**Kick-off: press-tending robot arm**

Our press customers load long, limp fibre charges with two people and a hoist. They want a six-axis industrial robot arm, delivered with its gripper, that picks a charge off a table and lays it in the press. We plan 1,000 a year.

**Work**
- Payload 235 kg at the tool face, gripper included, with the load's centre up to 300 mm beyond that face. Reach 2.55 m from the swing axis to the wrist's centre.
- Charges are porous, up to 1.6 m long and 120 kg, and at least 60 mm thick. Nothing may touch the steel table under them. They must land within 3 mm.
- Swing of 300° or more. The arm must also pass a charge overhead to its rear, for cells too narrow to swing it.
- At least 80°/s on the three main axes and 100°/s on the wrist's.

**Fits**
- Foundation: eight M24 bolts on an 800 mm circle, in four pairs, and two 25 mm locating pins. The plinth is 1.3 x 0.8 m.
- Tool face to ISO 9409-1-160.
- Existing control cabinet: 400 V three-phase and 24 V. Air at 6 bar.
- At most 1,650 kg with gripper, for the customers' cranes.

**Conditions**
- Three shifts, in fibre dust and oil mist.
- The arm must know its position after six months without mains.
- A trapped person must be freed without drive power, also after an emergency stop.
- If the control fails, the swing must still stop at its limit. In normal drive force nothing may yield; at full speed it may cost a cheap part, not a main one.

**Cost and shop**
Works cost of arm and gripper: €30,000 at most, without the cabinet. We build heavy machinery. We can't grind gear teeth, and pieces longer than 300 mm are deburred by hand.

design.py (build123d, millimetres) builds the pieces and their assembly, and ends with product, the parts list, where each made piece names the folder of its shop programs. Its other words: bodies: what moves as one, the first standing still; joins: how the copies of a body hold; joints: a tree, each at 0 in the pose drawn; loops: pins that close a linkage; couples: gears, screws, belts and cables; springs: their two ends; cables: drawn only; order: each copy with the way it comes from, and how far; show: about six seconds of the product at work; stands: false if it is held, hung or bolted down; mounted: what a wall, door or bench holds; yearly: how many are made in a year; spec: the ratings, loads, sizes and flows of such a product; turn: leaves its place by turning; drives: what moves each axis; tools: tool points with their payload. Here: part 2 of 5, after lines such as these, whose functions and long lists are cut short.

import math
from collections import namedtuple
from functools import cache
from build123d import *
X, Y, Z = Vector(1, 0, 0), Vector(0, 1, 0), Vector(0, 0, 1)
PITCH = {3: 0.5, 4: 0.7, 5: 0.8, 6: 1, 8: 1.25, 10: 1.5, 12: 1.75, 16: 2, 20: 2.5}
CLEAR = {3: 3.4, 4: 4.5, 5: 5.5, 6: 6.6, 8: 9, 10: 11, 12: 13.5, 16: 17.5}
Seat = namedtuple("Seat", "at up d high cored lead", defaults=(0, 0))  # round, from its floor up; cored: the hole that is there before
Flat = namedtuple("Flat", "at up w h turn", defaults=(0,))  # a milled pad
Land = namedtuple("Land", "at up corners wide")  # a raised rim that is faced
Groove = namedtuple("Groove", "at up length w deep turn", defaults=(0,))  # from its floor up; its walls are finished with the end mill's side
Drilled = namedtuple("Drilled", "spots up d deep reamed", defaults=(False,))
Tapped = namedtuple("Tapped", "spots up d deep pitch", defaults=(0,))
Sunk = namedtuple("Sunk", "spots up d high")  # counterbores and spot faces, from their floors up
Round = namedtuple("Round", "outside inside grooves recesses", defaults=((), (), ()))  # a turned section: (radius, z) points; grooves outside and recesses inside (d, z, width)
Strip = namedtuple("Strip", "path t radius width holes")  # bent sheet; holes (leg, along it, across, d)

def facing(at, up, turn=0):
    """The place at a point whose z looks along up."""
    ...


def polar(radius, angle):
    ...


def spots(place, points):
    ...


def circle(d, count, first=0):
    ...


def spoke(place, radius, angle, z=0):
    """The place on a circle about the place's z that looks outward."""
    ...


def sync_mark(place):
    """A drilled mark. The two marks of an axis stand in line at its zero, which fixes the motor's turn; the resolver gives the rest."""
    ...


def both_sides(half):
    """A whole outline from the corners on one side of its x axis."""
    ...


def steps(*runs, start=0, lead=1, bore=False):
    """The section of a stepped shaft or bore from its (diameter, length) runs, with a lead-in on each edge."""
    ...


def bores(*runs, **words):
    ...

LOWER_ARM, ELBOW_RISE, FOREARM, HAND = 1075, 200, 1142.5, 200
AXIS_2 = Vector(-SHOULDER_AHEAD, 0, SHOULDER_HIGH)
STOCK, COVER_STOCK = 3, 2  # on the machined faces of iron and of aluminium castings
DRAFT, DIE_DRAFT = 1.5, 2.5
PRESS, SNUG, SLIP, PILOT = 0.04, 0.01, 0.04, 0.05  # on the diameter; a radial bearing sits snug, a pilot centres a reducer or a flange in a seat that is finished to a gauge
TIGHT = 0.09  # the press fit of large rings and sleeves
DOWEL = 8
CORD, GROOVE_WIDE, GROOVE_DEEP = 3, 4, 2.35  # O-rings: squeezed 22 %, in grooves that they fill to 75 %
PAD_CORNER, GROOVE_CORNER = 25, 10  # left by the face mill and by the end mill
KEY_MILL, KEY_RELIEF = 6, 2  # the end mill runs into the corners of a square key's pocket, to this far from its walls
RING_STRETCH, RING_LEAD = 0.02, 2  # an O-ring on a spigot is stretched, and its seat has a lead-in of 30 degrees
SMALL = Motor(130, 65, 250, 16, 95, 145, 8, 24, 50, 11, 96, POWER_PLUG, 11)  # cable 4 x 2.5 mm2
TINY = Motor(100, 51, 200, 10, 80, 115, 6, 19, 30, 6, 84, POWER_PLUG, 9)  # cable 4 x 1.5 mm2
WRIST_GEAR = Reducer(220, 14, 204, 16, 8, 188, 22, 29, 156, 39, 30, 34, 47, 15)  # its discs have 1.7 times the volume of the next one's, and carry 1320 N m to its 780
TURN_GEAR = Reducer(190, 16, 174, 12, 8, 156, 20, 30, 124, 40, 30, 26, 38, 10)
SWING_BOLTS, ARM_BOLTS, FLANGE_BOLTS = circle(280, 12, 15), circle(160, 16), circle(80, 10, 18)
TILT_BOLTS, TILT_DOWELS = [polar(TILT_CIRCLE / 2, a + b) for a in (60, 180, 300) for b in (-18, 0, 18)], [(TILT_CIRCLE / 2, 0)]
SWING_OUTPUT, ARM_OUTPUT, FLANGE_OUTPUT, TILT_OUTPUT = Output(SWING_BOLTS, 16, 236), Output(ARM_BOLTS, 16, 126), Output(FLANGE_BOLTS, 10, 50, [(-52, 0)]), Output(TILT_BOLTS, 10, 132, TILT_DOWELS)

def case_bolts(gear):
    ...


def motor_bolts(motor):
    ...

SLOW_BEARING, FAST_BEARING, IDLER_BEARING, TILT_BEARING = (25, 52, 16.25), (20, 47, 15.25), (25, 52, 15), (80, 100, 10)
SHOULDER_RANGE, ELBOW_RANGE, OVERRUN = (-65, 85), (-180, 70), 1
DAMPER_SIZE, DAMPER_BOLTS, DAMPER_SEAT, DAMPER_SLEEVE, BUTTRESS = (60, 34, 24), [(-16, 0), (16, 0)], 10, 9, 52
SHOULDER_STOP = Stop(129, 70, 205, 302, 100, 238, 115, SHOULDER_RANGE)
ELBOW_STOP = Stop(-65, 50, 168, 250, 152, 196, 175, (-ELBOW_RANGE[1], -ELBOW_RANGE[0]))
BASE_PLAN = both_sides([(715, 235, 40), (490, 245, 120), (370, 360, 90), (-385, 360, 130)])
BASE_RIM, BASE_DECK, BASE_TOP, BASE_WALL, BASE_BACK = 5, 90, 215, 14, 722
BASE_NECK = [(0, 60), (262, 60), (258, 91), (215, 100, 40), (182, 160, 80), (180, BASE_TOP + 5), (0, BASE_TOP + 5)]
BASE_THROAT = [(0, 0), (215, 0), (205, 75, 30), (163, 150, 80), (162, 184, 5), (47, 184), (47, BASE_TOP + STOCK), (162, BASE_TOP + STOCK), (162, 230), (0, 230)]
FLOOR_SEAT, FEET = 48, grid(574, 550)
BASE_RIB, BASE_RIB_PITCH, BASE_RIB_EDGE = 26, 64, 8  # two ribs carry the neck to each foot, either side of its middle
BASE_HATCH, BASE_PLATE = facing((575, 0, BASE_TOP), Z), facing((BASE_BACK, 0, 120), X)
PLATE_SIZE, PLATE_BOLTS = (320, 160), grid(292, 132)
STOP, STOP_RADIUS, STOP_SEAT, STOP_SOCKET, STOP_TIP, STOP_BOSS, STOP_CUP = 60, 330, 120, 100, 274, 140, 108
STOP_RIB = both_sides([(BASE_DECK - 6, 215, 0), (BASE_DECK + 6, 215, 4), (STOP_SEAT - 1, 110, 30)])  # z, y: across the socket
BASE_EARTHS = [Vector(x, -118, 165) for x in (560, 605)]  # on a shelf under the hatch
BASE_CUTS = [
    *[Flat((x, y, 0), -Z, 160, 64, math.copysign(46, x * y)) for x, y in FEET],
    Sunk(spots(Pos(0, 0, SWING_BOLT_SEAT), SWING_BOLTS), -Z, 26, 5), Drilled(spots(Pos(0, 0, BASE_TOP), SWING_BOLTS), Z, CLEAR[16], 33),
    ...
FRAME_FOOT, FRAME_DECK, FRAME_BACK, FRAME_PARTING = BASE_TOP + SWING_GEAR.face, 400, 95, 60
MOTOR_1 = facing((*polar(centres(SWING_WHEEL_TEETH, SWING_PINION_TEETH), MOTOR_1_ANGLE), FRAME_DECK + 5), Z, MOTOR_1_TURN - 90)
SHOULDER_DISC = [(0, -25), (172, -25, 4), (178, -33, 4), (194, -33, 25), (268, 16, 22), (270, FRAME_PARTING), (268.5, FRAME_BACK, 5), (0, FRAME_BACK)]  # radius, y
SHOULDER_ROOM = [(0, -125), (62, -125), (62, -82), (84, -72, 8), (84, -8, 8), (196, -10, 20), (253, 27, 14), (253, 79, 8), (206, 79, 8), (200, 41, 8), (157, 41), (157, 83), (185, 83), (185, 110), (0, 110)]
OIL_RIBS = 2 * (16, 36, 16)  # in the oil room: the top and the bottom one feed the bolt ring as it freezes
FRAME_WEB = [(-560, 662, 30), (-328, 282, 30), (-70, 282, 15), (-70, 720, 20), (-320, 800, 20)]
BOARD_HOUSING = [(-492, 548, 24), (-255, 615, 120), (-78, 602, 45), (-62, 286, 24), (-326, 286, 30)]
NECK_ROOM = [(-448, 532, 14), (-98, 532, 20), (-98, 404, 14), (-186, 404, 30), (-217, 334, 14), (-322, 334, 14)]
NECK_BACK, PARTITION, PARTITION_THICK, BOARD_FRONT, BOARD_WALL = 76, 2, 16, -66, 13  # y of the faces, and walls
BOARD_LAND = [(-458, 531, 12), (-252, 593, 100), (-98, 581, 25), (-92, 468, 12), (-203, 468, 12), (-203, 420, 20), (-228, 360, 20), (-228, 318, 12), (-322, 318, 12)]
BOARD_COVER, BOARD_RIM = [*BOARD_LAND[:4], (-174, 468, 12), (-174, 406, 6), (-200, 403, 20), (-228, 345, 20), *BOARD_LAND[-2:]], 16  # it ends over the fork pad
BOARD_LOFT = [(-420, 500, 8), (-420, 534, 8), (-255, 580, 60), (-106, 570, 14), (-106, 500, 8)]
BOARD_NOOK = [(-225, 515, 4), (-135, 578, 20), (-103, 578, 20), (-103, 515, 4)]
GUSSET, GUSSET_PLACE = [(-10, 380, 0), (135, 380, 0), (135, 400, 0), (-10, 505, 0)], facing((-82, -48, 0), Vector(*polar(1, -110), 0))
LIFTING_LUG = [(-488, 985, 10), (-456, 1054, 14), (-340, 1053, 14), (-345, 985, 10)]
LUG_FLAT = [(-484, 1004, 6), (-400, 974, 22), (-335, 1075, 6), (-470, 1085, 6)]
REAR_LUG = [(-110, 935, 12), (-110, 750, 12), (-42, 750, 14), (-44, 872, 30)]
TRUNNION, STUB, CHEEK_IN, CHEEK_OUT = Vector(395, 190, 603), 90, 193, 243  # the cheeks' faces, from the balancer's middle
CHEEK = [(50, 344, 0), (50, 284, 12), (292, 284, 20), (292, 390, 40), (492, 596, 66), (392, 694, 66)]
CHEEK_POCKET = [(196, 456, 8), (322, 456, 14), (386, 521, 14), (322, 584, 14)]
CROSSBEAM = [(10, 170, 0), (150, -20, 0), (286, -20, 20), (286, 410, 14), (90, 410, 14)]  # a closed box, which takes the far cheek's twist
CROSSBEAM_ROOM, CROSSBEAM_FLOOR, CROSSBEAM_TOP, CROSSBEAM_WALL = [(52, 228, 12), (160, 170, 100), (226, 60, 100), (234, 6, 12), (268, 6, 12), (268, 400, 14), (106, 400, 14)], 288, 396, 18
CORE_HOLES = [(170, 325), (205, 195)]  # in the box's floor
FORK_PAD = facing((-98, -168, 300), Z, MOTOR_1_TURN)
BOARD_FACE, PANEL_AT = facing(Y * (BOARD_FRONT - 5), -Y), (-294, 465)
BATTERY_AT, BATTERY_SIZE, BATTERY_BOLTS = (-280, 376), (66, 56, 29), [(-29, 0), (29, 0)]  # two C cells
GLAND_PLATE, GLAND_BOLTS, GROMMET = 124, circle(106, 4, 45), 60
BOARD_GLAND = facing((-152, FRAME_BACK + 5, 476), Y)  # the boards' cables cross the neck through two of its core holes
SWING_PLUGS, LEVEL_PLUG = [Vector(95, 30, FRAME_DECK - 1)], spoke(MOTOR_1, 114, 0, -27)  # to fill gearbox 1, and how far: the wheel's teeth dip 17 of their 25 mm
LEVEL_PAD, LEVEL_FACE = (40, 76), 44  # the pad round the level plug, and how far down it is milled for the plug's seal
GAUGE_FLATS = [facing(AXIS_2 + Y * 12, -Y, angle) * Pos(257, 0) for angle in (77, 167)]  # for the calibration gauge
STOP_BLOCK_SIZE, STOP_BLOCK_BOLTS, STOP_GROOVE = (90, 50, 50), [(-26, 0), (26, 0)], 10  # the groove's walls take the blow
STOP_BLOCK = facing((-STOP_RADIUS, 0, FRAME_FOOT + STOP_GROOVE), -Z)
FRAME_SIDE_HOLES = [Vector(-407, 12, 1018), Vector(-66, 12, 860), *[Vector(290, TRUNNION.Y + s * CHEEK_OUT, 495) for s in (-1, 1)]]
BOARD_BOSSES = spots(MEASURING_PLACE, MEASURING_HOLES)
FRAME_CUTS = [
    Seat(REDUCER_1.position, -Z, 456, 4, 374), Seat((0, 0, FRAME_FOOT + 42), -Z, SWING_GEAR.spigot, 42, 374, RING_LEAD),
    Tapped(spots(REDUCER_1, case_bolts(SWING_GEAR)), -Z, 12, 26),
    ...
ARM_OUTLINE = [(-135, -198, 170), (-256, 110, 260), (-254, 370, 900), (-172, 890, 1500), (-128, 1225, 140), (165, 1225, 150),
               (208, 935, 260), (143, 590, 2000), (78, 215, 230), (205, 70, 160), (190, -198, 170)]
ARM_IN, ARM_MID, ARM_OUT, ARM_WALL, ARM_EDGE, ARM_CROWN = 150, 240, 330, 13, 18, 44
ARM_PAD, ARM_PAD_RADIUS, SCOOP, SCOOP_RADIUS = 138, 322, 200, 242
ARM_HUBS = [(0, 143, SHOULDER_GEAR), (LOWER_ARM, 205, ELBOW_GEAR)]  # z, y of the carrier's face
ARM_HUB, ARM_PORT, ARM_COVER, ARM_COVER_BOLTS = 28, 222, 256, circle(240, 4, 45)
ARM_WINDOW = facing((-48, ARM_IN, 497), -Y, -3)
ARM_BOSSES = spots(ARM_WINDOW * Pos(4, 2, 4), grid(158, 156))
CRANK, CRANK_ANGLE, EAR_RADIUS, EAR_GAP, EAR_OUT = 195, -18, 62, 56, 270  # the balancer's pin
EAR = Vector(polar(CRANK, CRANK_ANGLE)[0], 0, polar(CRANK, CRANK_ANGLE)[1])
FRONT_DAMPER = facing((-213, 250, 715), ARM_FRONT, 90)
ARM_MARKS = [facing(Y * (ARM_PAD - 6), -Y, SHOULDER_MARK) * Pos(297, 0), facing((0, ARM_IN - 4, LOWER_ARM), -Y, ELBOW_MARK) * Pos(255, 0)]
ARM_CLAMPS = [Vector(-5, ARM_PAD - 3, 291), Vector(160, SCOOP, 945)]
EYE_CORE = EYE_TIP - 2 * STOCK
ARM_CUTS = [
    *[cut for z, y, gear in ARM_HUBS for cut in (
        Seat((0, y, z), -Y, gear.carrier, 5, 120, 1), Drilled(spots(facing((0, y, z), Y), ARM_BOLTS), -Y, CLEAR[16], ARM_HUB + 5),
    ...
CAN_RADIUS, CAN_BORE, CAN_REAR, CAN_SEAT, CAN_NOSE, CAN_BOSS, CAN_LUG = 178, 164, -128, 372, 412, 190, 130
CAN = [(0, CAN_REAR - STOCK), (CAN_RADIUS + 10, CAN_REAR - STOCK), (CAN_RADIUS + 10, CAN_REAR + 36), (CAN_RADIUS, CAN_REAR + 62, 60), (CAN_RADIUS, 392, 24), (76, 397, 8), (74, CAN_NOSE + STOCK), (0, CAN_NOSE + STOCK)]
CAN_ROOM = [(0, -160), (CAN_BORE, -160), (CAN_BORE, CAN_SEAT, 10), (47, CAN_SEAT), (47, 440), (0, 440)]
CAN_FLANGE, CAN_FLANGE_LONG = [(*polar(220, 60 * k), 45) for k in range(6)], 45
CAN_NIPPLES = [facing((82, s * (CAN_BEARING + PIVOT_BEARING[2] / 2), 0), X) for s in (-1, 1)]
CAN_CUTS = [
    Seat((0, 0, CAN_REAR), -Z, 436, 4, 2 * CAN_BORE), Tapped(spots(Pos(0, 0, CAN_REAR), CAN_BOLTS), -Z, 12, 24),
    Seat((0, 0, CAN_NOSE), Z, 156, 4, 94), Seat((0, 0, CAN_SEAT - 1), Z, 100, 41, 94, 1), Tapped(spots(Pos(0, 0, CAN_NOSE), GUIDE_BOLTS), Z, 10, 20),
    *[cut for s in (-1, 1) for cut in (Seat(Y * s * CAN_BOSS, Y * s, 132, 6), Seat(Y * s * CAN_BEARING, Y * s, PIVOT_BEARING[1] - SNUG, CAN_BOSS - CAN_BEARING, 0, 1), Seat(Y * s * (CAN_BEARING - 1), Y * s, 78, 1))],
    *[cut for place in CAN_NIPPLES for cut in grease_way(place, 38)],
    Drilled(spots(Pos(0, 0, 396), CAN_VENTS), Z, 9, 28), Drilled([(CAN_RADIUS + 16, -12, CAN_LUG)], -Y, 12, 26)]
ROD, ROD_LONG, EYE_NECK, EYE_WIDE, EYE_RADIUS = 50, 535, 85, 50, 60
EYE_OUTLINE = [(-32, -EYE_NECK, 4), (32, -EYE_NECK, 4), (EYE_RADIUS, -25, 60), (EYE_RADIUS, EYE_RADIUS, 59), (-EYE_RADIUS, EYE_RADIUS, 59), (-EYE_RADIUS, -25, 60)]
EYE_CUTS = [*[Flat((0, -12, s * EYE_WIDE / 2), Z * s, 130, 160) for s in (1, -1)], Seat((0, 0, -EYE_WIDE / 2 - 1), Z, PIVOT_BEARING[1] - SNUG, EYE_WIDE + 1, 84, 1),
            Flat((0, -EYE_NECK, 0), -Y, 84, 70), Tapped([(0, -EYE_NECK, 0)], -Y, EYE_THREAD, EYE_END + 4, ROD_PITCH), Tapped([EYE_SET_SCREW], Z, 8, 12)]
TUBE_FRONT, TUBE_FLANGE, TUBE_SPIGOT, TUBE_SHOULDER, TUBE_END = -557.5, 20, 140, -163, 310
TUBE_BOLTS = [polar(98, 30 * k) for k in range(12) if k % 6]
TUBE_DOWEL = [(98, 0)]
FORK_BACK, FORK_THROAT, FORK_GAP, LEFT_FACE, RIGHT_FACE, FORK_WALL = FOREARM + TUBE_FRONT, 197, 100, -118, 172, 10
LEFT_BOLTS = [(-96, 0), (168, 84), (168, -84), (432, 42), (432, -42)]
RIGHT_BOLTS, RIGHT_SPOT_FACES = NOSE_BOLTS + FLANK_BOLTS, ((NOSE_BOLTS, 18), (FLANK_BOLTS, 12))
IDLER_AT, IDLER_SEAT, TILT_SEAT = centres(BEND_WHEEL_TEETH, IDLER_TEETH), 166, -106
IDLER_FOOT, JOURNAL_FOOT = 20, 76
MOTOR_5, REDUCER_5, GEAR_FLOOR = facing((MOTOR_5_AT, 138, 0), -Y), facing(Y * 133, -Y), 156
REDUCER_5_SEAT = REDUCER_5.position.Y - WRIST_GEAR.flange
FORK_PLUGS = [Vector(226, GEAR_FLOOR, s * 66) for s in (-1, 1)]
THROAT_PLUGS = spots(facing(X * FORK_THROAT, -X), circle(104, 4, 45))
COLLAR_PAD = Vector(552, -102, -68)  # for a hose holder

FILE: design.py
LOOP_SIDE, LOOP_AT, CLIP_FOOT = 62, 160, 11  # motor 6's cables: their fixed run from the axis, their loop's centre as drawn, and a clip's screw from them
CLIPS = [facing(Y * LEFT_FACE, -Y, angle) * Pos(LOOP_SIDE, along) for angle, along in ((90, -50), (135, 0), (270, 50))]
FORK_CUTS = [
    Flat((172, LEFT_FACE, 0), -Y, 620, 240), Tapped(spots(facing(Y * LEFT_FACE, -Y), LEFT_BOLTS), -Y, 8, 28),
    Tapped([(place * Pos(CLIP_FOOT, 0)).position for place in CLIPS], -Y, 4, 10),
    Seat(Y * TILT_SEAT, -Y, TILT_BEARING[1] - SNUG, 12, 92, 1), Flat(MOTOR_5.position, -Y, 136, 136),
    Flat((138, RIGHT_FACE, 0), Y, 540, 256), Tapped(spots(facing(Y * RIGHT_FACE, Y), RIGHT_BOLTS), Y, 6, 14),
    Seat(Y * REDUCER_5_SEAT, Y, WRIST_GEAR.d + 1, RIGHT_FACE - REDUCER_5_SEAT + 1, WRIST_GEAR.spigot - 2 * STOCK),
    Seat(Y * (FORK_GAP - 1), Y, WRIST_GEAR.spigot, REDUCER_5_SEAT - FORK_GAP + 1, WRIST_GEAR.spigot - 2 * STOCK, RING_LEAD),
    Tapped(spots(REDUCER_5 * Pos(0, 0, WRIST_GEAR.flange), case_bolts(WRIST_GEAR)), Y, 8, 13),
    Seat(MOTOR_5.position - Y, Y, SMALL.spigot, 19, 88), Tapped(spots(MOTOR_5 * Pos(0, 0, -18), motor_bolts(SMALL)), Y, 8, 22),
    Seat((IDLER_AT, IDLER_SEAT, 0), Y, 56, 4), Drilled([(IDLER_AT, IDLER_SEAT, 0)], Y, IDLER_FOOT, 70, True),
    Seat(X * FORK_BACK, X, 222, 4, 130), Seat(X * (FORK_BACK - 7), X, TUBE_SPIGOT, 7, 130, 1),
    Tapped(spots(facing(X * FORK_BACK, X), TUBE_BOLTS), X, 10, 18), Drilled(spots(facing(X * FORK_BACK, X), TUBE_DOWEL), X, DOWEL - PRESS, 11, True),
    Tapped(FORK_PLUGS, Y, 10, 24, 1), Tapped(THROAT_PLUGS, -X, 10, 14, 1), Tapped([COLLAR_PAD], -Y, 8, 12), sync_mark(facing((-123, 120, 0), -X))]
LEFT_SEAT, RIGHT_SEAT = 12, 8  # under the screws' heads
LEFT_COVER_CUTS = [Flat((172, 0, 0), -Z, 620, 240), Sunk(spots(Pos(0, 0, LEFT_SEAT), LEFT_BOLTS), Z, 18, 30), Drilled(spots(Pos(0, 0, LEFT_SEAT), LEFT_BOLTS), Z, CLEAR[8], 13)]
RIGHT_COVER_HIGH = 40
RIGHT_PLUGS = [Vector(110, s * 82, RIGHT_COVER_HIGH - 1.5) for s in (-1, 1)]  # to fill and to drain
RIGHT_COVER_CUTS = [Flat((138, 0, 0), -Z, 540, 256), *[Sunk(spots(Pos(0, 0, RIGHT_SEAT), bolts), Z, d, 33) for bolts, d in RIGHT_SPOT_FACES],
                    Drilled(spots(Pos(0, 0, RIGHT_SEAT), RIGHT_BOLTS), Z, CLEAR[6], 9), Sunk(RIGHT_PLUGS, Z, 16, 2), Tapped(RIGHT_PLUGS, Z, 10, 12, 1)]
BEND_WHEEL = Round(steps((150, 16)), bores((20, 16)))
# The keyed wheel slides onto the reducer's input, whose end lies 0.5 inside it. An M8 screw and a large washer clamp it against the shoulder
BEND_INPUT_END, BEND_THREAD, BEND_WASHER = -58.5, 22, (8.4, 24, 2)
IDLER = Round(steps((200, 18), (72, 7)), bores((46, 3), (IDLER_BEARING[1] - SNUG, 22), lead=0.5), (), [(55, 18, 2.15)])  # DIN 472 groove
IDLER_PIN = Round(steps((IDLER_FOOT + PRESS, 30), (31, 12), (IDLER_BEARING[0] + SNUG, 20), start=-30, lead=0.5), (), [(23.9, 27, 1.3)])  # DIN 471 groove
BEND_PINION = Round(steps((90, 20), (40, 29)), bores((CLEAR[8], 6), (SMALL.shaft - PRESS, 43), lead=0.5))
REDUCER_6, MOTOR_6, TILT_TOP, TILT_SIDE = facing(Z * -134, -Z), facing(Z * -80, Z), 87, 94
TILT_BARREL = [(0, -137), (97, -137), (97, -62, 12), (79, -45, 12), (79, TILT_TOP + STOCK), (0, TILT_TOP + STOCK)]
TILT_ROOM = [(0, -160), (75, -160), (75, -115), (66, -115), (66, -93), (37, -93), (37, -77), (67, -77), (67, 100), (0, 100)]
TILT_HUB = [(0, -TILT_SIDE - STOCK), (52, -TILT_SIDE - STOCK), (56, 0), (68, 20), (68, TILT_SIDE + 4), (0, TILT_SIDE + 4)]
TILT_COLLAR = [(0, 70), (66, 70), (WRIST_GEAR.carrier / 2 + 6, 85), (WRIST_GEAR.carrier / 2 + 6, TILT_SIDE + 4), (0, TILT_SIDE + 4)]
TILT_LUG, TILT_LUG_SIZE = facing((-70, 88, 0), -X), (16, 24, 38)
TILT_CAP_BOLTS, TILT_JACKS = circle(146, 4, 45), spots(REDUCER_6, circle(178, 2))  # holes to push the reducer out
MOTOR_6_BOLTS, TILT_FACE = spots(Pos(0, 0, -93), motor_bolts(TINY)), REDUCER_5 * Pos(0, 0, WRIST_GEAR.face)
TILT_PLUG = spoke(Pos(), 99, 150, -104)  # gearbox 6 is filled and drained here, with the tool in place
TILT_MARK = sync_mark(spoke(Pos(), 97, 90, -128))
TILT_PIN_SUNK = 5  # half of the diamond pin's head lies under the face, so that it passes the fork's cheek
TILT_CUTS = [
    Seat(REDUCER_6.position, -Z, 200, 4, 150), Seat(Z * -112, -Z, TURN_GEAR.spigot, 22, 132, RING_LEAD), Tapped(spots(REDUCER_6, case_bolts(TURN_GEAR)), -Z, 8, 17),
    Seat(Z * -76, -Z, TINY.spigot, 18, 74), Seat(Z * TILT_TOP, Z, 164, 4, 134), Flat(MOTOR_6.position, Z, 107, 107), Drilled(TILT_JACKS, -Z, 8, 90),
    Tapped(MOTOR_6_BOLTS, -Z, 6, 18), Tapped(spots(Pos(0, 0, TILT_TOP), TILT_CAP_BOLTS), Z, 5, 12),
    Seat(Y * TILT_SIDE, Y, WRIST_GEAR.carrier, 4, 0, 1), Tapped(spots(TILT_FACE, TILT_BOLTS), Y, 10, 18), Drilled(spots(TILT_FACE, TILT_DOWELS), Y, DOWEL - PRESS, 10 + TILT_PIN_SUNK, True),
    Seat(Y * -TILT_SIDE, -Y, 110, 4, 56), Seat(Y * -72, -Y, JOURNAL_FOOT, 22, 56, 1),
    Tapped([TILT_PLUG.position], Plane(TILT_PLUG).z_dir, 10, 35, 1), TILT_MARK]
TILT_JOURNAL = Round(steps((JOURNAL_FOOT + TIGHT, 20), (TILT_BEARING[0] + SNUG, 22), (86, 4), start=-20, lead=0.5), bores((56, 46), start=-20, lead=2))
# Axis 5 does not twist the cables of motor 6. They wind on a drum on the journal, from a loop of radius 55 that rolls 100 mm under the left cover
DRUM, DRUM_WIDE, DRUM_FLANGE, DRUM_BOLTS, JOURNAL_END = 86, 16, 3, circle(70, 3, 95), TILT_JOURNAL.outside[-1][1]
CHANNEL, CHANNEL_RADIUS, CHANNEL_MOUTH, CHANNEL_ARC, WOUND = 10, 29, 185, 140, (DRUM + TINY.cable + 1) / 2  # leads them from the rim into the bore, and grips them
CHANNEL_CENTRE = Vector(polar(WOUND - CHANNEL_RADIUS, CHANNEL_MOUTH))
LIP_NOTCH, LIP_NOTCH_LONG = 105, 12  # where a notch leaves the channel, so that its outer wall ends 3 mm thick
CABLE_DRUM = Round(steps((DRUM, DRUM_WIDE), (104, DRUM_FLANGE), lead=0.5), bores((56, DRUM_WIDE + DRUM_FLANGE), lead=0.5))
DRUM_CUTS, JOURNAL_CUTS = [Drilled(spots(Pos(), DRUM_BOLTS), -Z, CLEAR[4], DRUM_WIDE + DRUM_FLANGE + 1)], [Tapped(spots(Pos(0, 0, JOURNAL_END), DRUM_BOLTS), Z, 4, 8)]
TILT_CAP = Round([(78, 0), (79, 1), (79, 5), (78, 6), (66, 6), (62, 24), (56, 28)], [(60, 0), (56, 23), (0, 23), (0, 28)])
TILT_CAP_CUTS = [Drilled(spots(Pos(0, 0, 6), TILT_CAP_BOLTS), Z, CLEAR[5], 7)]
TOOL_FACE, FLANGE_SEAT, ADAPTER_SEAT = facing(Z * -HAND, -Z), -18, 18
TOOL_DOWEL, *TOOL_HOLES = circle(160, 12, 90)  # ISO 9409-1-160-11-M12, with a 12 H7 pin hole and a 100 H7 recess
TOOL_BOLTS, TOOL_PIN, FLANGE_PLUG = [p for p in TOOL_HOLES if abs(p[0]) > 60], 12, Vector(0, 0, -13)  # the six holes beside the gripper's beam
TOOL_FLANGE = Round(steps((138, 10), (200, 20), start=-30), bores((TURN_GEAR.carrier, 4), (17, 13), (28, 5), (100, 8), start=-30))
TOOL_FLANGE_CUTS = [Sunk(spots(Pos(0, 0, FLANGE_SEAT), FLANGE_BOLTS), Z, 18, 11), Drilled(spots(Pos(0, 0, FLANGE_SEAT), FLANGE_BOLTS), Z, CLEAR[10], 9),
                    Tapped(spots(Pos(), TOOL_HOLES), Z, 12, 24), Drilled([(*TOOL_DOWEL, 0)], Z, TOOL_PIN, 12, True), Tapped([FLANGE_PLUG], Z, 20, 16, 1.5),
                    Drilled(spots(Pos(0, 0, -26), FLANGE_OUTPUT.dowels), -Z, DOWEL - PRESS, 10, True), sync_mark(spoke(Pos(), 100, -90, -10))]

# ---- Needle gripper: a station's x runs down its slide, its z toward the cylinder
ADAPTER_HIGH, BEAM_SIZE, BEAM_SLOT = 34, (100, 50, 1730), 25
BEAM_TOP = -HAND - ADAPTER_HIGH
BEAM_BOTTOM = BEAM_TOP - BEAM_SIZE[1]
BEAM_BOLTS, CLAMP_SIZE = [(0, y) for y in (-60, -20, 20, 60)], (80, 160, 15)  # the clamp plate takes the screws' force to the beam's webs
ADAPTER_LIP, BEAM_TONGUE = 8, 99  # the beam's flanks are milled where it lies in the adapter's groove, which locates it and takes the torque of axis 6
ADAPTER = Round(steps((100 - SLIP, 6), (200, ADAPTER_HIGH + ADAPTER_LIP), start=-6))
ADAPTER_CUTS = [Groove((0, 0, ADAPTER_HIGH), Z, 250, BEAM_TONGUE + PILOT, ADAPTER_LIP + 1, 90),
                Sunk(spots(Pos(0, 0, ADAPTER_SEAT), TOOL_BOLTS), Z, 20, 25), Drilled(spots(Pos(0, 0, ADAPTER_SEAT), TOOL_BOLTS), Z, CLEAR[12], 19),
                Drilled([(*TOOL_DOWEL, 0)], -Z, TOOL_PIN - PRESS, 12, True), Tapped(spots(Pos(0, 0, ADAPTER_HIGH), BEAM_BOLTS), Z, 10, 20)]
CLAMP_CUTS = [Drilled(spots(Pos(0, 0, CLAMP_SIZE[2]), BEAM_BOLTS), Z, CLEAR[10], CLAMP_SIZE[2] + 1)]
AIR_FEED = -275
AIR_PORTS = [(s * BEAM_SLOT, 9.5, -AIR_FEED) for s in (-1, 1)]
BEAM_CUTS = [Drilled([(0, BEAM_SIZE[1] / 2, y) for _, y in BEAM_BOLTS], Y, CLEAR[10], 52), Sunk(AIR_PORTS, Y, 22, 16), Tapped(AIR_PORTS, Y, 10, 9.5, 1),
             *[Groove((s * (BEAM_TONGUE / 2 + 15), BEAM_SIZE[1] / 2 - ADAPTER_LIP - 1, 0), Y, 210, 30, ADAPTER_LIP + 2, 90) for s in (-1, 1)],
             *[Tapped([(s * BEAM_SLOT, 0, e * BEAM_SIZE[2] / 2) for s in (-1, 1)], Z * e, 10, 12, 1) for e in (-1, 1)]]
STATIONS = [395 * (k - 1.5) for k in range(4)]
SLIDE_ANGLE, STROKE, JAW_CORNER, JAW_LONG = 50, 75, (-53, -383), 280
JAW_TOP, JAW_FACE, JAW_LIP = 215, 130, 26
SLIDE_HIGH, SLIDE_WIDE, TABLE_BOLTS, SLIDE_BOLTS = 44, 84, [(-170, -52), (-90, 52)], [(-185, -25), (-185, 25)]
SLIDE_PORT, ABSORBER, ABSORBER_LUG, TEE_LEG = (-240, 20), facing((-242, 52, 24), -X), 14, 22
TEES, TEE_HIGH = (720, 560, 360), -150
JAW_BACK = Strip([(0, -JAW_FACE), (0, 0), (-JAW_TOP, 0)], 3, 4, JAW_LONG, [(1, -u, y, CLEAR[5]) for u, y in TABLE_BOLTS])
JAW_SHELL = Strip([(-JAW_TOP, -3), (-JAW_TOP, -JAW_LIP), (-JAW_LIP, -JAW_FACE), (-3, -JAW_FACE)], 1.5, 2, JAW_LONG, [])
JAW_END, JAW_END_THICK = [(0, 0, 7), (-JAW_TOP, 0, 1), (-JAW_TOP, -JAW_LIP, 3.5), (-JAW_LIP, -JAW_FACE, 3.5), (0, -JAW_FACE, 1)], 1.5
NEEDLES, NEEDLE_PITCH, NEEDLE, NEEDLE_GRIP, NEEDLE_LONG, NEEDLE_ROWS = 13, 20, 3, 0.03, 135, (-18, -62, -106)
NEEDLE_BAR, BAR_SHIFT = (10, 10, NEEDLES * NEEDLE_PITCH), NEEDLE_PITCH / 4  # shifted, so that the needles of two jaws pass between each other
NEEDLE_SPOTS, BAR_BOLTS = [(NEEDLE_PITCH * (k - (NEEDLES - 1) / 2), 0) for k in range(NEEDLES)], [(s * 4.5 * NEEDLE_PITCH, 0) for s in (-1, 1)]
NEEDLE_BAR_CUTS = [Drilled(spots(Pos(0, 0, NEEDLE_BAR[1]), NEEDLE_SPOTS), Z, NEEDLE - NEEDLE_GRIP, 11, True), Drilled(spots(Pos(0, 0, NEEDLE_BAR[1]), BAR_BOLTS), Z, CLEAR[4], 11)]
BAR_PLACES = [facing((0, BAR_SHIFT, row), X) for row in NEEDLE_ROWS]
JAW_CUTS = [Tapped(spots(place, BAR_BOLTS), X, 4, 5) for place in BAR_PLACES]
SADDLE_THICK, SADDLE_WING = 8, 120
IN_STATION = Pos(JAW_CORNER[0], 0, JAW_CORNER[1]) * Rot(0, SLIDE_ANGLE, 0)
SADDLE_ROOT = ((IN_STATION * Pos(0, 0, SLIDE_HIGH)).position.Z - BEAM_BOTTOM + SADDLE_THICK) / math.sin(math.radians(SLIDE_ANGLE))
SADDLE_HALF = -(IN_STATION * Pos(SADDLE_ROOT, 0, SLIDE_HIGH)).position.X
WING_X, WING_Z = polar(SADDLE_WING, SLIDE_ANGLE)
SADDLE = Strip([(-SADDLE_HALF - WING_X, WING_Z), (-SADDLE_HALF, 0), (SADDLE_HALF, 0), (SADDLE_HALF + WING_X, WING_Z)], SADDLE_THICK, 8, 80,
               [*[(0, SADDLE_WING + u - SADDLE_ROOT, y, CLEAR[8]) for u, y in SLIDE_BOLTS], *[(1, SADDLE_HALF + s * BEAM_SLOT, s * 20, CLEAR[8]) for s in (-1, 1)],
                *[(2, SADDLE_ROOT - u, y, CLEAR[8]) for u, y in SLIDE_BOLTS]])
HOOP_SPAN, HOOP_HALF, HOOP_FOOT, BAR = 316, 114, -567, (25, 5)
HOOP_POST = Strip([(50, BEAM_TOP - 10), (50, -298), (HOOP_HALF, -426), (HOOP_HALF, HOOP_FOOT)], BAR[1], 6, BAR[0], [(0, 15, 0, CLEAR[8])])
CROSS_BAR, SIDE_RAIL = 2 * HOOP_HALF, HOOP_SPAN + 10


# ---- Shapes that many pieces share
def outline(corners):
    """The face inside corners (x, y) or (x, y, radius)."""
    if sum(corners[k - 1][0] * c[1] - corners[k - 1][1] * c[0] for k, c in enumerate(corners)) < 0:
        corners = corners[::-1]
    points, ends, edges = [Vector(c[0], c[1]) for c in corners], [], []
    for k, p in enumerate(points):
        radius = corners[k][2] if len(corners[k]) > 2 else 0
        a, b = (points[k - 1] - p).normalized(), (points[(k + 1) % len(points)] - p).normalized()
        half = math.acos(max(-1, min(1, a.dot(b)))) / 2
        ends.append((p + a * (radius / math.tan(half)), p + (a + b).normalized() * (radius / math.sin(half) - radius), p + b * (radius / math.tan(half))) if radius else (p,))
    for k, end in enumerate(ends):
        edges += [Edge.make_line(ends[k - 1][-1], end[0]), *([Edge.make_three_point_arc(*end)] if len(end) > 1 else [])]
    return Face(Wire(edges))


def inset(corners, by):
    """The same outline, further in."""
    points, out = [Vector(c[0], c[1]) for c in corners], []
    hand = math.copysign(1, sum(points[k - 1].cross(p).Z for k, p in enumerate(points)))
    for k, p in enumerate(points):
        a, b = (p - points[k - 1]).normalized(), (points[(k + 1) % len(points)] - p).normalized()
        q = p + Z.cross(a + b) * (hand * by / (1 + a.dot(b)))
        out.append((q.X, q.Y, max(corners[k][2] - by * math.copysign(1, hand * a.cross(b).Z), 4)))
    return out


def oblong(w, h, radius, x=0, y=0):
    return [(x + a * w / 2, y + b * h / 2, radius) for a, b in ((1, -1), (1, 1), (-1, 1), (-1, -1))]


def octagon(motor, radius=6):
    a, b = motor.side / 2, motor.corner * math.sqrt(2) - motor.side / 2
    return both_sides([(a, b, radius), (b, a, radius), (-b, a, radius), (-a, b, radius)])


def side(y):
    """The place for outlines that are drawn in x and z."""
    return facing(Y * y, -Y)


def lump(place, corners, high, edge=0, lean=DRAFT):
    """An outline drawn out along the place's z (against it, if high is negative), with draft and a rounded far edge."""
    face = outline(corners)
    with BuildPart() as part:
        extrude(face, high, dir=Z)
        if lean:
            draft(part.faces().filter_by(Plane.XY, reverse=True), Plane.XY, lean if high > 0 else -lean)
        if edge:
            fillet(part.faces().sort_by(Axis.Z)[-1 if high > 0 else 0].edges(), edge)
    return place * part.part


def spun(place, section):
    """A section (radius, z, corner radius) turned about the place's z."""
    with BuildPart() as part:
        revolve(Plane.XZ * outline(section), Axis.Z)
    return place * part.part


def boss(place, d, high, edge=0, lean=3):
    return spun(place, [(0, 0), (d / 2 + abs(high) * math.tan(math.radians(lean)), 0), (d / 2, high, edge), (0, high)])


def blend(body, shape, radius, mode=Mode.ADD):
    """Joins a shape to a casting, or cuts it from it, with a fillet where they meet."""
    add(shape, mode=mode)
    fillet(body.edges(Select.NEW), radius)


def lead_angle(seat):
    return 30 if seat.lead == RING_LEAD else 45


def cutters(cut):
    """What a machined feature takes away."""
    if isinstance(cut, Flat):
        return [lump(facing(cut.at, cut.up, cut.turn), oblong(cut.w, cut.h, PAD_CORNER), STOCK + 1, lean=0)]
    if isinstance(cut, Land):
        return [lump(facing(cut.at, cut.up), inset(cut.corners, -2), STOCK + 1, lean=0)]
    if isinstance(cut, Groove):
        return [lump(facing(cut.at, cut.up, cut.turn), oblong(cut.length, cut.w, GROOVE_CORNER), cut.deep, lean=0)]
    r = cut.d / 2
    if isinstance(cut, Seat):
        slope = math.tan(math.radians(lead_angle(cut)))
        mouth = [(r, cut.high - cut.lead / slope), (r + cut.lead + 0.2 * slope, cut.high + 0.2), (0, cut.high + 0.2)] if cut.lead else [(r, cut.high), (0, cut.high)]
        return [spun(facing(cut.at, cut.up), [(0, 0), (r, 0), *mouth])]
    if isinstance(cut, Sunk):
        section = [(0, 0), (r, 0), (r, cut.high), (0, cut.high)]
    elif isinstance(cut, Tapped):
        pitch = cut.pitch or PITCH[cut.d]
        core, end = r - pitch / 2, -cut.deep - 2 * pitch
        section = [(0, 0.5), (r, 0.5), (r, -cut.deep), (core, -cut.deep), (core, end), (0, end - 0.6 * core)]
    else:
        end = -cut.deep - cut.reamed
        section = [(0, 0.5), (r, 0.5), (r, end), (0, end - 0.6 * r)]
    hole = spun(Pos(), section)
    return [facing(p, cut.up) * hole for p in cut.spots]


def machined(blank, cuts, room=None):
    """A blank less its cored room, with its pads, seats and holes."""
    faces = [shape for cut in cuts if isinstance(cut, (Flat, Land, Groove, Seat, Sunk)) for shape in cutters(cut)]
    holes = [shape for cut in cuts if isinstance(cut, (Drilled, Tapped)) for shape in cutters(cut)]
    with BuildPart() as part:
        add(blank)
        for shapes in (room, faces, holes):
            if shapes:
                add(shapes, mode=Mode.SUBTRACT)
    return part.part


def cast(shape, cuts):
    skin, room = shape
    return machined(skin, cuts, room)


def turned(section, cuts=()):
    inside = section.inside or [(0, section.outside[0][1]), (0, section.outside[-1][1])]
    inside = [p for k, p in enumerate(inside) if p[0] or len(inside) == 2 or any(q[0] for q in inside[max(k - 1, 0):k + 2]) or k in (0, len(inside) - 1)]
    with BuildPart() as part:
        with BuildSketch(Plane.XZ):
            Polygon(*section.outside, *inside[::-1], align=None)
            for d, z, width in section.grooves:
                with Locations((d / 2, z)):
                    Rectangle(d, width, align=Align.MIN, mode=Mode.SUBTRACT)
            for d, z, width in section.recesses:
                with Locations((0, z)):
                    Rectangle(d / 2, width, align=Align.MIN, mode=Mode.SUBTRACT)
        revolve(axis=Axis.Z)
    return machined(part.part, cuts) if cuts else part.part


def toothed(blank, teeth, keyway=None):
    """Involute teeth of 20 degrees, the first on +x, and the hub's keyway."""
    m, n, angle = teeth.module, teeth.count, math.radians(20)
    base, root, tip = m * n / 2 * math.cos(angle), m * (n / 2 - 1.25 + teeth.shift), m * (n / 2 + 1.05 + teeth.shift)
    thick = (m * (math.pi / 2 + 2 * teeth.shift * math.tan(angle)) - teeth.thinned) / (m * n) + math.tan(angle) - angle
    foot = max(base, root)
    shares = (0, 0.07, 0.27, 0.6, 1) if n < 20 else (0, 0.45, 1)  # a pinion's flank takes two arcs
    flank = [(r, math.degrees(thick - math.tan(math.acos(base / r)) + math.acos(base / r))) for r in [foot + share * (tip - foot) for share in shares]]
    edges = []
    for k in range(n):
        rise, fall, beyond = [[polar(r, 360 * j / n + s * a) for r, a in flank] for j, s in ((k, -1), (k, 1), (k + 1, -1))]
        floor = [fall[0], *([polar(root, 360 * k / n + flank[0][1]), polar(root, 360 * (k + 1) / n - flank[0][1])] if foot > root else []), beyond[0]]
        up, down = [[Edge.make_three_point_arc(*points[j:j + 3]) for j in range(0, len(points) - 1, 2)] for points in (rise, fall[::-1])]
        edges += [*up, Edge.make_line(rise[-1], fall[-1]), *down, *map(Edge.make_line, floor, floor[1:])]
    gaps = Pos(0, 0, teeth.start) * Face(Wire.make_circle(tip + m / 2), [Wire(edges)])
    with BuildPart() as part:
        add(blank)
        extrude(gaps, teeth.end - teeth.start, dir=Z, mode=Mode.SUBTRACT)
        if keyway:
            Box(keyway_top(keyway), keyway.w, 200, align=(Align.MIN, Align.CENTER, Align.CENTER), mode=Mode.SUBTRACT)
    return part.part


def keyway_floor(key):
    return key.shaft / 2 - 0.6 * key.h


def keyway_top(key):
    return keyway_floor(key) + key.h + 0.2


def keyed(shaft, key, z):
    with BuildPart() as part:
        add(shaft)
        with BuildSketch(Plane(facing((keyway_floor(key), 0, z), X, 90))):
            if key.square:
                Rectangle(key.length, key.w)
                with GridLocations(key.length - 2 * KEY_RELIEF, key.w - 2 * KEY_RELIEF, 2, 2):
                    Circle(KEY_MILL / 2)
            else:
                SlotOverall(key.length, key.w)
        extrude(amount=2 * key.h, mode=Mode.SUBTRACT)
    return part.part


def plate(corners, thick, holes, windows=()):
    """A flat sheet with holes (x, y, d) and windows."""
    face, openings = outline(corners), [outline(window) for window in windows]
    with BuildPart() as part:
        extrude(face, thick, dir=Z)
        for x, y, d in holes:
            with Locations((x, y, thick)):
                Hole(d / 2)
        for opening in openings:
            extrude(opening, thick, dir=Z, mode=Mode.SUBTRACT)
    return part.part


def bent(strip):
    """Sheet that lies left of its path in x and z, and is centred on y."""
    points = [Vector(*p) for p in strip.path]
    ways = [(b - a).normalized() for a, b in zip(points, points[1:])]
    under, over = [], []
    for k, p in enumerate(points):
        a, b = ways[max(k - 1, 0)], ways[min(k, len(ways) - 1)]
        q, turn = p + Z.cross(a + b) * (strip.t / (1 + a.dot(b))), a.cross(b).Z
        under.append((p.X, p.Y, strip.radius + strip.t * (turn > 0) if abs(turn) > 1e-6 else 0))
        over.append((q.X, q.Y, strip.radius + strip.t * (turn < 0) if abs(turn) > 1e-6 else 0))
    face = Plane.XZ * outline(under + over[::-1])
    with BuildPart() as part:
        extrude(face, strip.width / 2, both=True)
        for leg, along, y, d in strip.holes:
            p = points[leg] + ways[leg] * along
            with Locations(Plane(origin=(p.X, y, p.Y), z_dir=(-ways[leg].Y, 0, ways[leg].X))):
                Cylinder(d / 2, 2 * strip.t + 1, mode=Mode.SUBTRACT)
    return part.part


def ring(bore, outside, width, start=0, lead=0.5):
    return turned(Round(steps((outside, width), start=start, lead=lead), bores((bore, width), start=start, lead=lead)))


def face_groove(bore, z):
    """For an O-ring, from z up."""
    return ring(bore - 1, bore - 1 + 2 * GROOVE_WIDE, GROOVE_DEEP, z, 0)


def lid(corners, high, wall, edge, bosses):
    """Skin and room of a cast cover that stands on z = 0. Bosses (x, y, d, z of their face) hang from its roof."""
    skin = lump(Pos(0, 0, -COVER_STOCK), corners, high + COVER_STOCK, edge, DIE_DRAFT)
    with BuildPart() as room:
        add(lump(Pos(0, 0, -4), inset(corners, wall), high + 4 - wall, max(edge - wall, 1.5), DIE_DRAFT))
        for x, y, d, z in bosses:
            add(boss(Pos(x, y, high), d, z - high, lean=DIE_DRAFT), mode=Mode.SUBTRACT)
    return skin, room.part


def buttresses(stop, axis, root):
    """The lugs behind an axis's two dampers, from y = root."""
    tip, half = stop.y + DAMPER_SIZE[1] / 2 + 1, DAMPER_SIZE[0] / 2
    face = stop.wide / 2 + DAMPER_SIZE[2] - (stop.y - root) * math.tan(math.radians(DRAFT))
    corners = [(-half - 3, face), (half + 1, face), (half - 26, face + BUTTRESS), (-half - 28, face + BUTTRESS)]
    return [lump(facing(axis + Y * root, -Y, stop.angle + turn + s * OVERRUN), [(stop.radius + x, s * y, 3) for x, y in corners], root - tip, 1) for s, turn in zip((-1, 1), stop.turns)]


def stop_lug(stop, z, root):
    """The lower arm's lug at the axis at height z, from y = root."""
    wide = stop.wide + 2 * (root - stop.y) * math.tan(math.radians(DRAFT))
    corners = both_sides([(stop.outer, wide / 2 - 14, 8), (stop.outer - 14, wide / 2, 8), (stop.inner, wide / 2, 6)])
    return lump(facing((0, root, z), -Y, stop.angle), corners, root - stop.tip, 3)

# ---- Iron castings: each has a skin and a cored room, and is then machined
@cache
def base_casting():
    with BuildPart() as skin:
        add(lump(Pos(0, 0, BASE_RIM), BASE_PLAN, BASE_DECK - BASE_RIM, 16))
        loft([Pos(0, 0, 60) * outline(oblong(370, 420, 40, 522)), Pos(0, 0, BASE_TOP + STOCK) * outline(oblong(262, 380, 26, 572))])
        add(spun(Rot(0, 0, 90), BASE_NECK))
        add(boss(Pos(STOP_RADIUS, 0, 60), STOP_BOSS, STOP_SEAT - 60 + STOCK))
        add(lump(facing(X * (STOP_RADIUS - 25), X), [(y, z, r) for z, y, r in STOP_RIB], 50, lean=0))
        add(lump(BASE_PLATE * Pos(0, 0, -30), oblong(PLATE_SIZE[0] + 6, PLATE_SIZE[1] + 6, 14), 30, lean=0))
        for x, y in FEET:
            add(lump(Pos(x, y, BASE_RIM) * Rot(0, 0, math.copysign(46, -x * y)), oblong(150, 50, 24), -BASE_RIM - STOCK))
    with BuildPart() as room:
        add(lump(Pos(0, 0, -10), inset(BASE_PLAN, BASE_WALL), BASE_DECK + 10 - BASE_WALL, 6))
        for x, y in FEET:
            add(lump(Pos(x, y, -12) * Rot(0, 0, math.copysign(46, -x * y)), oblong(300, 16, 4), 100, lean=0), mode=Mode.SUBTRACT)
            add(lump(Pos(x, y, -12) * Rot(0, 0, math.copysign(46, -x * y)), oblong(152, 52, 25), 100, lean=0), mode=Mode.SUBTRACT)
            with Locations(Pos(0, 0, BASE_RIB_EDGE) * Rot(0, 0, math.degrees(math.atan2(y, x)))), GridLocations(0, BASE_RIB_PITCH, 1, 2):
                Box(400, BASE_RIB, 80, align=(Align.MIN, Align.CENTER, Align.MIN), mode=Mode.SUBTRACT)  # ribs
        add(spun(Rot(0, 0, 90), BASE_THROAT))
        loft([Pos(0, 0, 50) * outline(oblong(346, 396, 30, 521)), Pos(0, 0, BASE_TOP - 12) * outline(oblong(244, 358, 18, 569))])
        add(boss(Pos(STOP_RADIUS, 0, 100), STOP_CUP, BASE_RIM + 3 - 100, 5), mode=Mode.SUBTRACT)
        add(boss(Pos(STOP_RADIUS, 0, STOP_SEAT - STOP_SOCKET + STOCK), STOP - 2 * STOCK, STOP_SOCKET + 10, lean=0))
        add(lump(Pos((BASE_EARTHS[0] + BASE_EARTHS[1]) / 2 + Z * STOCK), oblong(96, 104, 22, 0, -27), -15, lean=0), mode=Mode.SUBTRACT)
        add(lump(BASE_HATCH * Pos(0, 0, -20), oblong(190, 290, 20), 40, lean=0))
        add(lump(BASE_PLATE * Pos(0, 0, -50), oblong(264, 104, 16), 65, lean=0))
    return skin.part, room.part


def make_base():
    return cast(base_casting(), BASE_CUTS)


@cache
def frame_casting():
    parting, back = side(FRAME_PARTING), FRAME_PARTING - FRAME_BACK
    with BuildPart() as skin:
        add(spun(facing(AXIS_2, Y, 90), SHOULDER_DISC))
        blend(skin, lump(facing(AXIS_2 - Y * 20, -Y), oblong(196, 196, 36), 80 + STOCK), 12)
        for corners, high, edge in ((FRAME_WEB, 40, 12), (LIFTING_LUG, 47, 4), (REAR_LUG, 36, 8)):
            add(lump(parting, corners, high, edge))
            add(lump(parting, corners, back + 1, 4))
        add(lump(side(15), LUG_FLAT, 60, lean=-12), mode=Mode.SUBTRACT)
        for place in GAUGE_FLATS:
            blend(skin, lump(place, oblong(70, 48, 8), 50, lean=-6), 2.5, Mode.SUBTRACT)
        add(boss(facing(FRAME_SIDE_HOLES[0] + Y * 5, -Y), 42, 5, 2, 20))
        add(buttresses(SHOULDER_STOP, AXIS_2, FRAME_PARTING))
        add(lump(parting, BOARD_HOUSING, FRAME_PARTING - BOARD_FRONT, 2, 8))
        add(lump(BOARD_FACE * Pos(0, 0, -8), BOARD_LAND, 8 + STOCK))
        add(boss(BOARD_GLAND * Pos(0, 0, -8), GLAND_PLATE + 2, 8 + STOCK, lean=30))
        add(spun(Rot(0, 0, 150), [(0, FRAME_FOOT - STOCK), (224, FRAME_FOOT - STOCK), (226, 290), (226, 350, 30), (196, FRAME_DECK, 20), (74, FRAME_DECK), (70, FRAME_DECK + 8), (0, FRAME_DECK + 8)]))
        blend(skin, lump(MOTOR_1 * Pos(0, 0, -8), oblong(214, 214, 50), -100, 25), 6)
        add(lump(MOTOR_1 * Pos(0, 0, -30), oblong(194, 194, 34), 30 + STOCK))
        add(lump(LEVEL_PLUG * Pos(0, 18 - LEVEL_PAD[1] / 2, -12), oblong(*LEVEL_PAD, 8), 12 + STOCK))
        add(lump(FORK_PAD, oblong(150, 170, 35), 145, 14, 5))
        add(lump(GUSSET_PLACE, GUSSET, 14, lean=0))
        add(lump(STOP_BLOCK * Pos(0, 0, -46), oblong(104, 112, 12), 46 + STOP_GROOVE + STOCK))
        blend(skin, lump(Pos(0, 0, CROSSBEAM_FLOOR), CROSSBEAM, CROSSBEAM_TOP - CROSSBEAM_FLOOR, 10, 0), 6)
        for s in (-1, 1):
            add(lump(side(TRUNNION.Y + s * CHEEK_IN), CHEEK, s * (CHEEK_IN - CHEEK_OUT), 8, 0))
    with BuildPart() as room:
        add(spun(facing(AXIS_2, Y, 90), SHOULDER_ROOM))
        for k, thick in enumerate(OIL_RIBS):
            add(lump(facing(AXIS_2 - Y * 15, Y, 60 * k + 15), oblong(100, thick, 6, 213), 96, lean=0), mode=Mode.SUBTRACT)
        for place in GAUGE_FLATS:  # the wall follows the flats
            add(lump(place * Pos(0, 0, -12), oblong(96, 74, 14), 60, lean=0), mode=Mode.SUBTRACT)
        add(lump(side(26), inset(LUG_FLAT, -14), 60, lean=0), mode=Mode.SUBTRACT)
        add(boss(facing(FRAME_SIDE_HOLES[0], Y), 38, 75, lean=0), mode=Mode.SUBTRACT)  # round the lifting lug's hole
        add(lump(side(82), oblong(400, 60, 4, AXIS_2.X, 518), 100, lean=0), mode=Mode.SUBTRACT)
        add(spun(Rot(0, 0, 150), [(0, 260), (187, 260), (187, 362, 10), (168, 384, 10), (53, 384), (53, 430), (0, 430)]))
        add(boss(MOTOR_1 * Pos(0, 0, 20) * Rot(0, 0, 65), 124, -94, 8, 0))
        add(boss(Pos(0, 0, FRAME_DECK + 8), 150, 230, lean=0))  # way for the harness
        for s in (-1, 1):
            add(lump(side((NECK_BACK + PARTITION + PARTITION_THICK) / 2), NECK_ROOM, s * (NECK_BACK - PARTITION - PARTITION_THICK) / 2, 8, 0))
            add(lump(side((PARTITION + BOARD_FRONT + BOARD_WALL) / 2), NECK_ROOM, s * (PARTITION - BOARD_FRONT - BOARD_WALL) / 2, 6, 0))
        add(lump(side(-26), BOARD_LOFT, 26, 5, 0))
        for y in (NECK_BACK, PARTITION):
            add(lump(side(y - 9), BOARD_NOOK, 38, lean=0))
        add(lump(side(-28), [(x, z, max(r, 16)) for x, z, r in inset(BOARD_LAND, BOARD_RIM)], 60, lean=0))
        for p in BOARD_BOSSES:
            add(boss(facing(p + Y * 10, -Y), 14, 10 + STOCK), mode=Mode.SUBTRACT)
        add(boss(BOARD_GLAND * Pos(0, 0, 15), GROMMET + 10, -50, lean=0))
        for (x, z), d in (((BOARD_GLAND.position.X, BOARD_GLAND.position.Z), 56), ((BATTERY_AT[0], BATTERY_AT[1] + 14), 44)):
            add(boss(facing((x, PARTITION - 2, z), Y), d, PARTITION_THICK + 4, lean=0))
        add(lump(MOTOR_1 * Pos(0, 0, -32), oblong(178, 178, 40), -44, 5, 0))
        add(lump(LEVEL_PLUG * Pos(0, -8, -26), oblong(36, 38, 8), -20, lean=0))
        add(lump(FORK_PAD * Pos(0, 0, 102), oblong(100, 120, 20), 30, 5, 0))
        for s in (-1, 1):
            add(lump(Pos(0, 0, (CROSSBEAM_FLOOR + CROSSBEAM_TOP) / 2), CROSSBEAM_ROOM, s * ((CROSSBEAM_TOP - CROSSBEAM_FLOOR) / 2 - CROSSBEAM_WALL), 10, 0))
        for p in CORE_HOLES:
            add(boss(Pos(*p, CROSSBEAM_FLOOR - 10), 50, CROSSBEAM_WALL + 20, lean=0))
        add(lump(FORK_PAD * Pos(0, -47, -10), oblong(92, 30, 12), 135, lean=0))
        add(boss(facing(TRUNNION - Y * 260, Y), STUB - 2 * STOCK, 520, lean=0))
        add(lump(side(TRUNNION.Y + CHEEK_OUT - 20), CHEEK_POCKET, 2 * CHEEK_OUT - 40, lean=0))
    return skin.part, room.part


def make_frame():
    return cast(frame_casting(), FRAME_CUTS)


@cache
def lower_arm_casting():
    middle, half, ear = side(ARM_MID), ARM_OUT - ARM_MID, Rot(0, 0, CRANK_ANGLE)
    with BuildPart() as pad:
        add(lump(side(ARM_IN + 14), inset(ARM_OUTLINE, 13), ARM_IN + 14 - ARM_PAD, lean=12))
        add(boss(side(ARM_IN + 20), 2 * ARM_PAD_RADIUS - 6, 40, lean=20), mode=Mode.INTERSECT)
    with BuildPart() as skin:
        add(lump(middle, ARM_OUTLINE, half, ARM_EDGE))
        add(lump(middle, ARM_OUTLINE, -half, ARM_CROWN))
        blend(skin, pad.part, 6)
        blend(skin, spun(facing(Z * LOWER_ARM, Y, -90), [(0, 120), (SCOOP_RADIUS + 8, 120), (SCOOP_RADIUS - 4, SCOOP, 12), (0, SCOOP)]), 10, Mode.SUBTRACT)
        add(spun(facing(EAR, Y, 180), [(0, ARM_PAD + 1), (EAR_RADIUS - 3, ARM_PAD + 1, 5), (EAR_RADIUS, ARM_MID), (EAR_RADIUS - 2, 300), (0, 300)]))
        blend(skin, lump(side(ARM_OUT + 20) * ear, oblong(300, 560, 20, 292), ARM_OUT + 20 - EAR_OUT - STOCK, 8, 3), 8, Mode.SUBTRACT)
        for z, _, _ in ARM_HUBS:
            add(boss(facing((0, ARM_OUT - 12, z), Y), ARM_COVER, 14 + STOCK))
        for p in ARM_BOSSES:
            blend(skin, boss(facing(p + Y * 6, -Y), 28, 6, lean=30), 5)
        blend(skin, stop_lug(SHOULDER_STOP, 0, ARM_PAD + 2), 4)
        add(boss(facing(Y * (ARM_IN + 2), -Y, SHOULDER_STOP.angle + 2) * Pos(312, 0), 54, ARM_IN + 2 - ARM_PAD + 6, 5, 12))
        add(stop_lug(ELBOW_STOP, LOWER_ARM, SCOOP + 2))
        add(lump(FRONT_DAMPER * Pos(0, 0, -20), oblong(72, 46, 10), 20, lean=5))
        add(lump(ARM_MARKS[0] * Pos(0, 0, -8), oblong(36, 22, 5), 8, 2, 10))
        add(lump(ARM_MARKS[1] * Pos(0, 0, -30), oblong(32, 32, 6), 30, 2, 3))
        add(boss(facing(ARM_CLAMPS[0] + Y * 5, -Y), 24, 5, 1, 20))
        for high in (72, -8):  # pad on the front edge
            add(lump(middle, oblong(24, 36, 6, -243, 143), high, 3))
    with BuildPart() as room:
        add(lump(middle, inset(ARM_OUTLINE, ARM_WALL), half - ARM_WALL, 8))
        add(lump(middle, inset(ARM_OUTLINE, ARM_WALL), ARM_WALL - half, ARM_CROWN - ARM_WALL))
        add(boss(facing((0, 140, LOWER_ARM), Y, -90), 2 * (SCOOP_RADIUS + 8), SCOOP + ARM_WALL - 140, 18, 8), mode=Mode.SUBTRACT)
        add(lump(side(ARM_OUT) * ear, oblong(300, 440, 20, 263), 200, lean=0), mode=Mode.SUBTRACT)
        for z, y, gear in ARM_HUBS:
            add(boss(facing((0, y, z), Y), 250, ARM_HUB + STOCK, 5), mode=Mode.SUBTRACT)
            add(spun(facing((0, y, z), Y), [(0, -20), (gear.carrier / 2 - STOCK, -20), (gear.carrier / 2 - STOCK, -STOCK), (60, -STOCK), (58, 16, 6), (0, 16)]))
            add(boss(facing((0, ARM_OUT - 30, z), Y), ARM_PORT, 50, lean=0))
        add(lump(ARM_WINDOW * Pos(0, 0, -20), oblong(72, 92, 24), 35, lean=0))
        add(lump(side(TRUNNION.Y + EAR_GAP / 2) * ear, oblong(150, 420, 5, 203), EAR_GAP, lean=0))
        add(boss(facing(EAR + Y * 125, Y), EYE_CORE, 165, lean=0))
    return skin.part, room.part


def make_lower_arm():
    return cast(lower_arm_casting(), ARM_CUTS)


@cache
def balancer_housing_casting():
    with BuildPart() as skin:
        add(spun(Rot(0, 0, 180), CAN))
        add(lump(Pos(0, 0, CAN_REAR - STOCK), CAN_FLANGE, CAN_FLANGE_LONG + STOCK, 8, 0))
        for s in (-1, 1):
            blend(skin, spun(facing(Y * s * 150, Y * s), [(0, 0), (66, 0), (61, CAN_BOSS - 150 + STOCK), (0, CAN_BOSS - 150 + STOCK + 1.1)]), 10)
        for place in CAN_NIPPLES:
            add(boss(place * Pos(0, 0, -30), 20, 30, 2))
        blend(skin, lump(facing((CAN_RADIUS - 6, 0, CAN_LUG), X), oblong(24, 64, 10), 38, 6, 4), 8)  # lifting lug
    with BuildPart() as room:
        add(spun(Rot(0, 0, 180), CAN_ROOM))
        for s in (-1, 1):
            add(boss(facing(Y * s * 175, Y * -s), 104, 22, lean=25), mode=Mode.SUBTRACT)
    return skin.part, room.part


def make_balancer_housing():
    return cast(balancer_housing_casting(), CAN_CUTS)


@cache
def rod_eye_casting():
    corners = [(x, y - STOCK * (y == -EYE_NECK), r) for x, y, r in EYE_OUTLINE]
    with BuildPart() as skin:
        for s in (-1, 1):
            add(lump(Pos(), corners, s * (EYE_WIDE / 2 + STOCK)))
    return skin.part, boss(Pos(0, 0, -40), 84, 80, lean=0)


def make_rod_eye():
    return cast(rod_eye_casting(), EYE_CUTS)
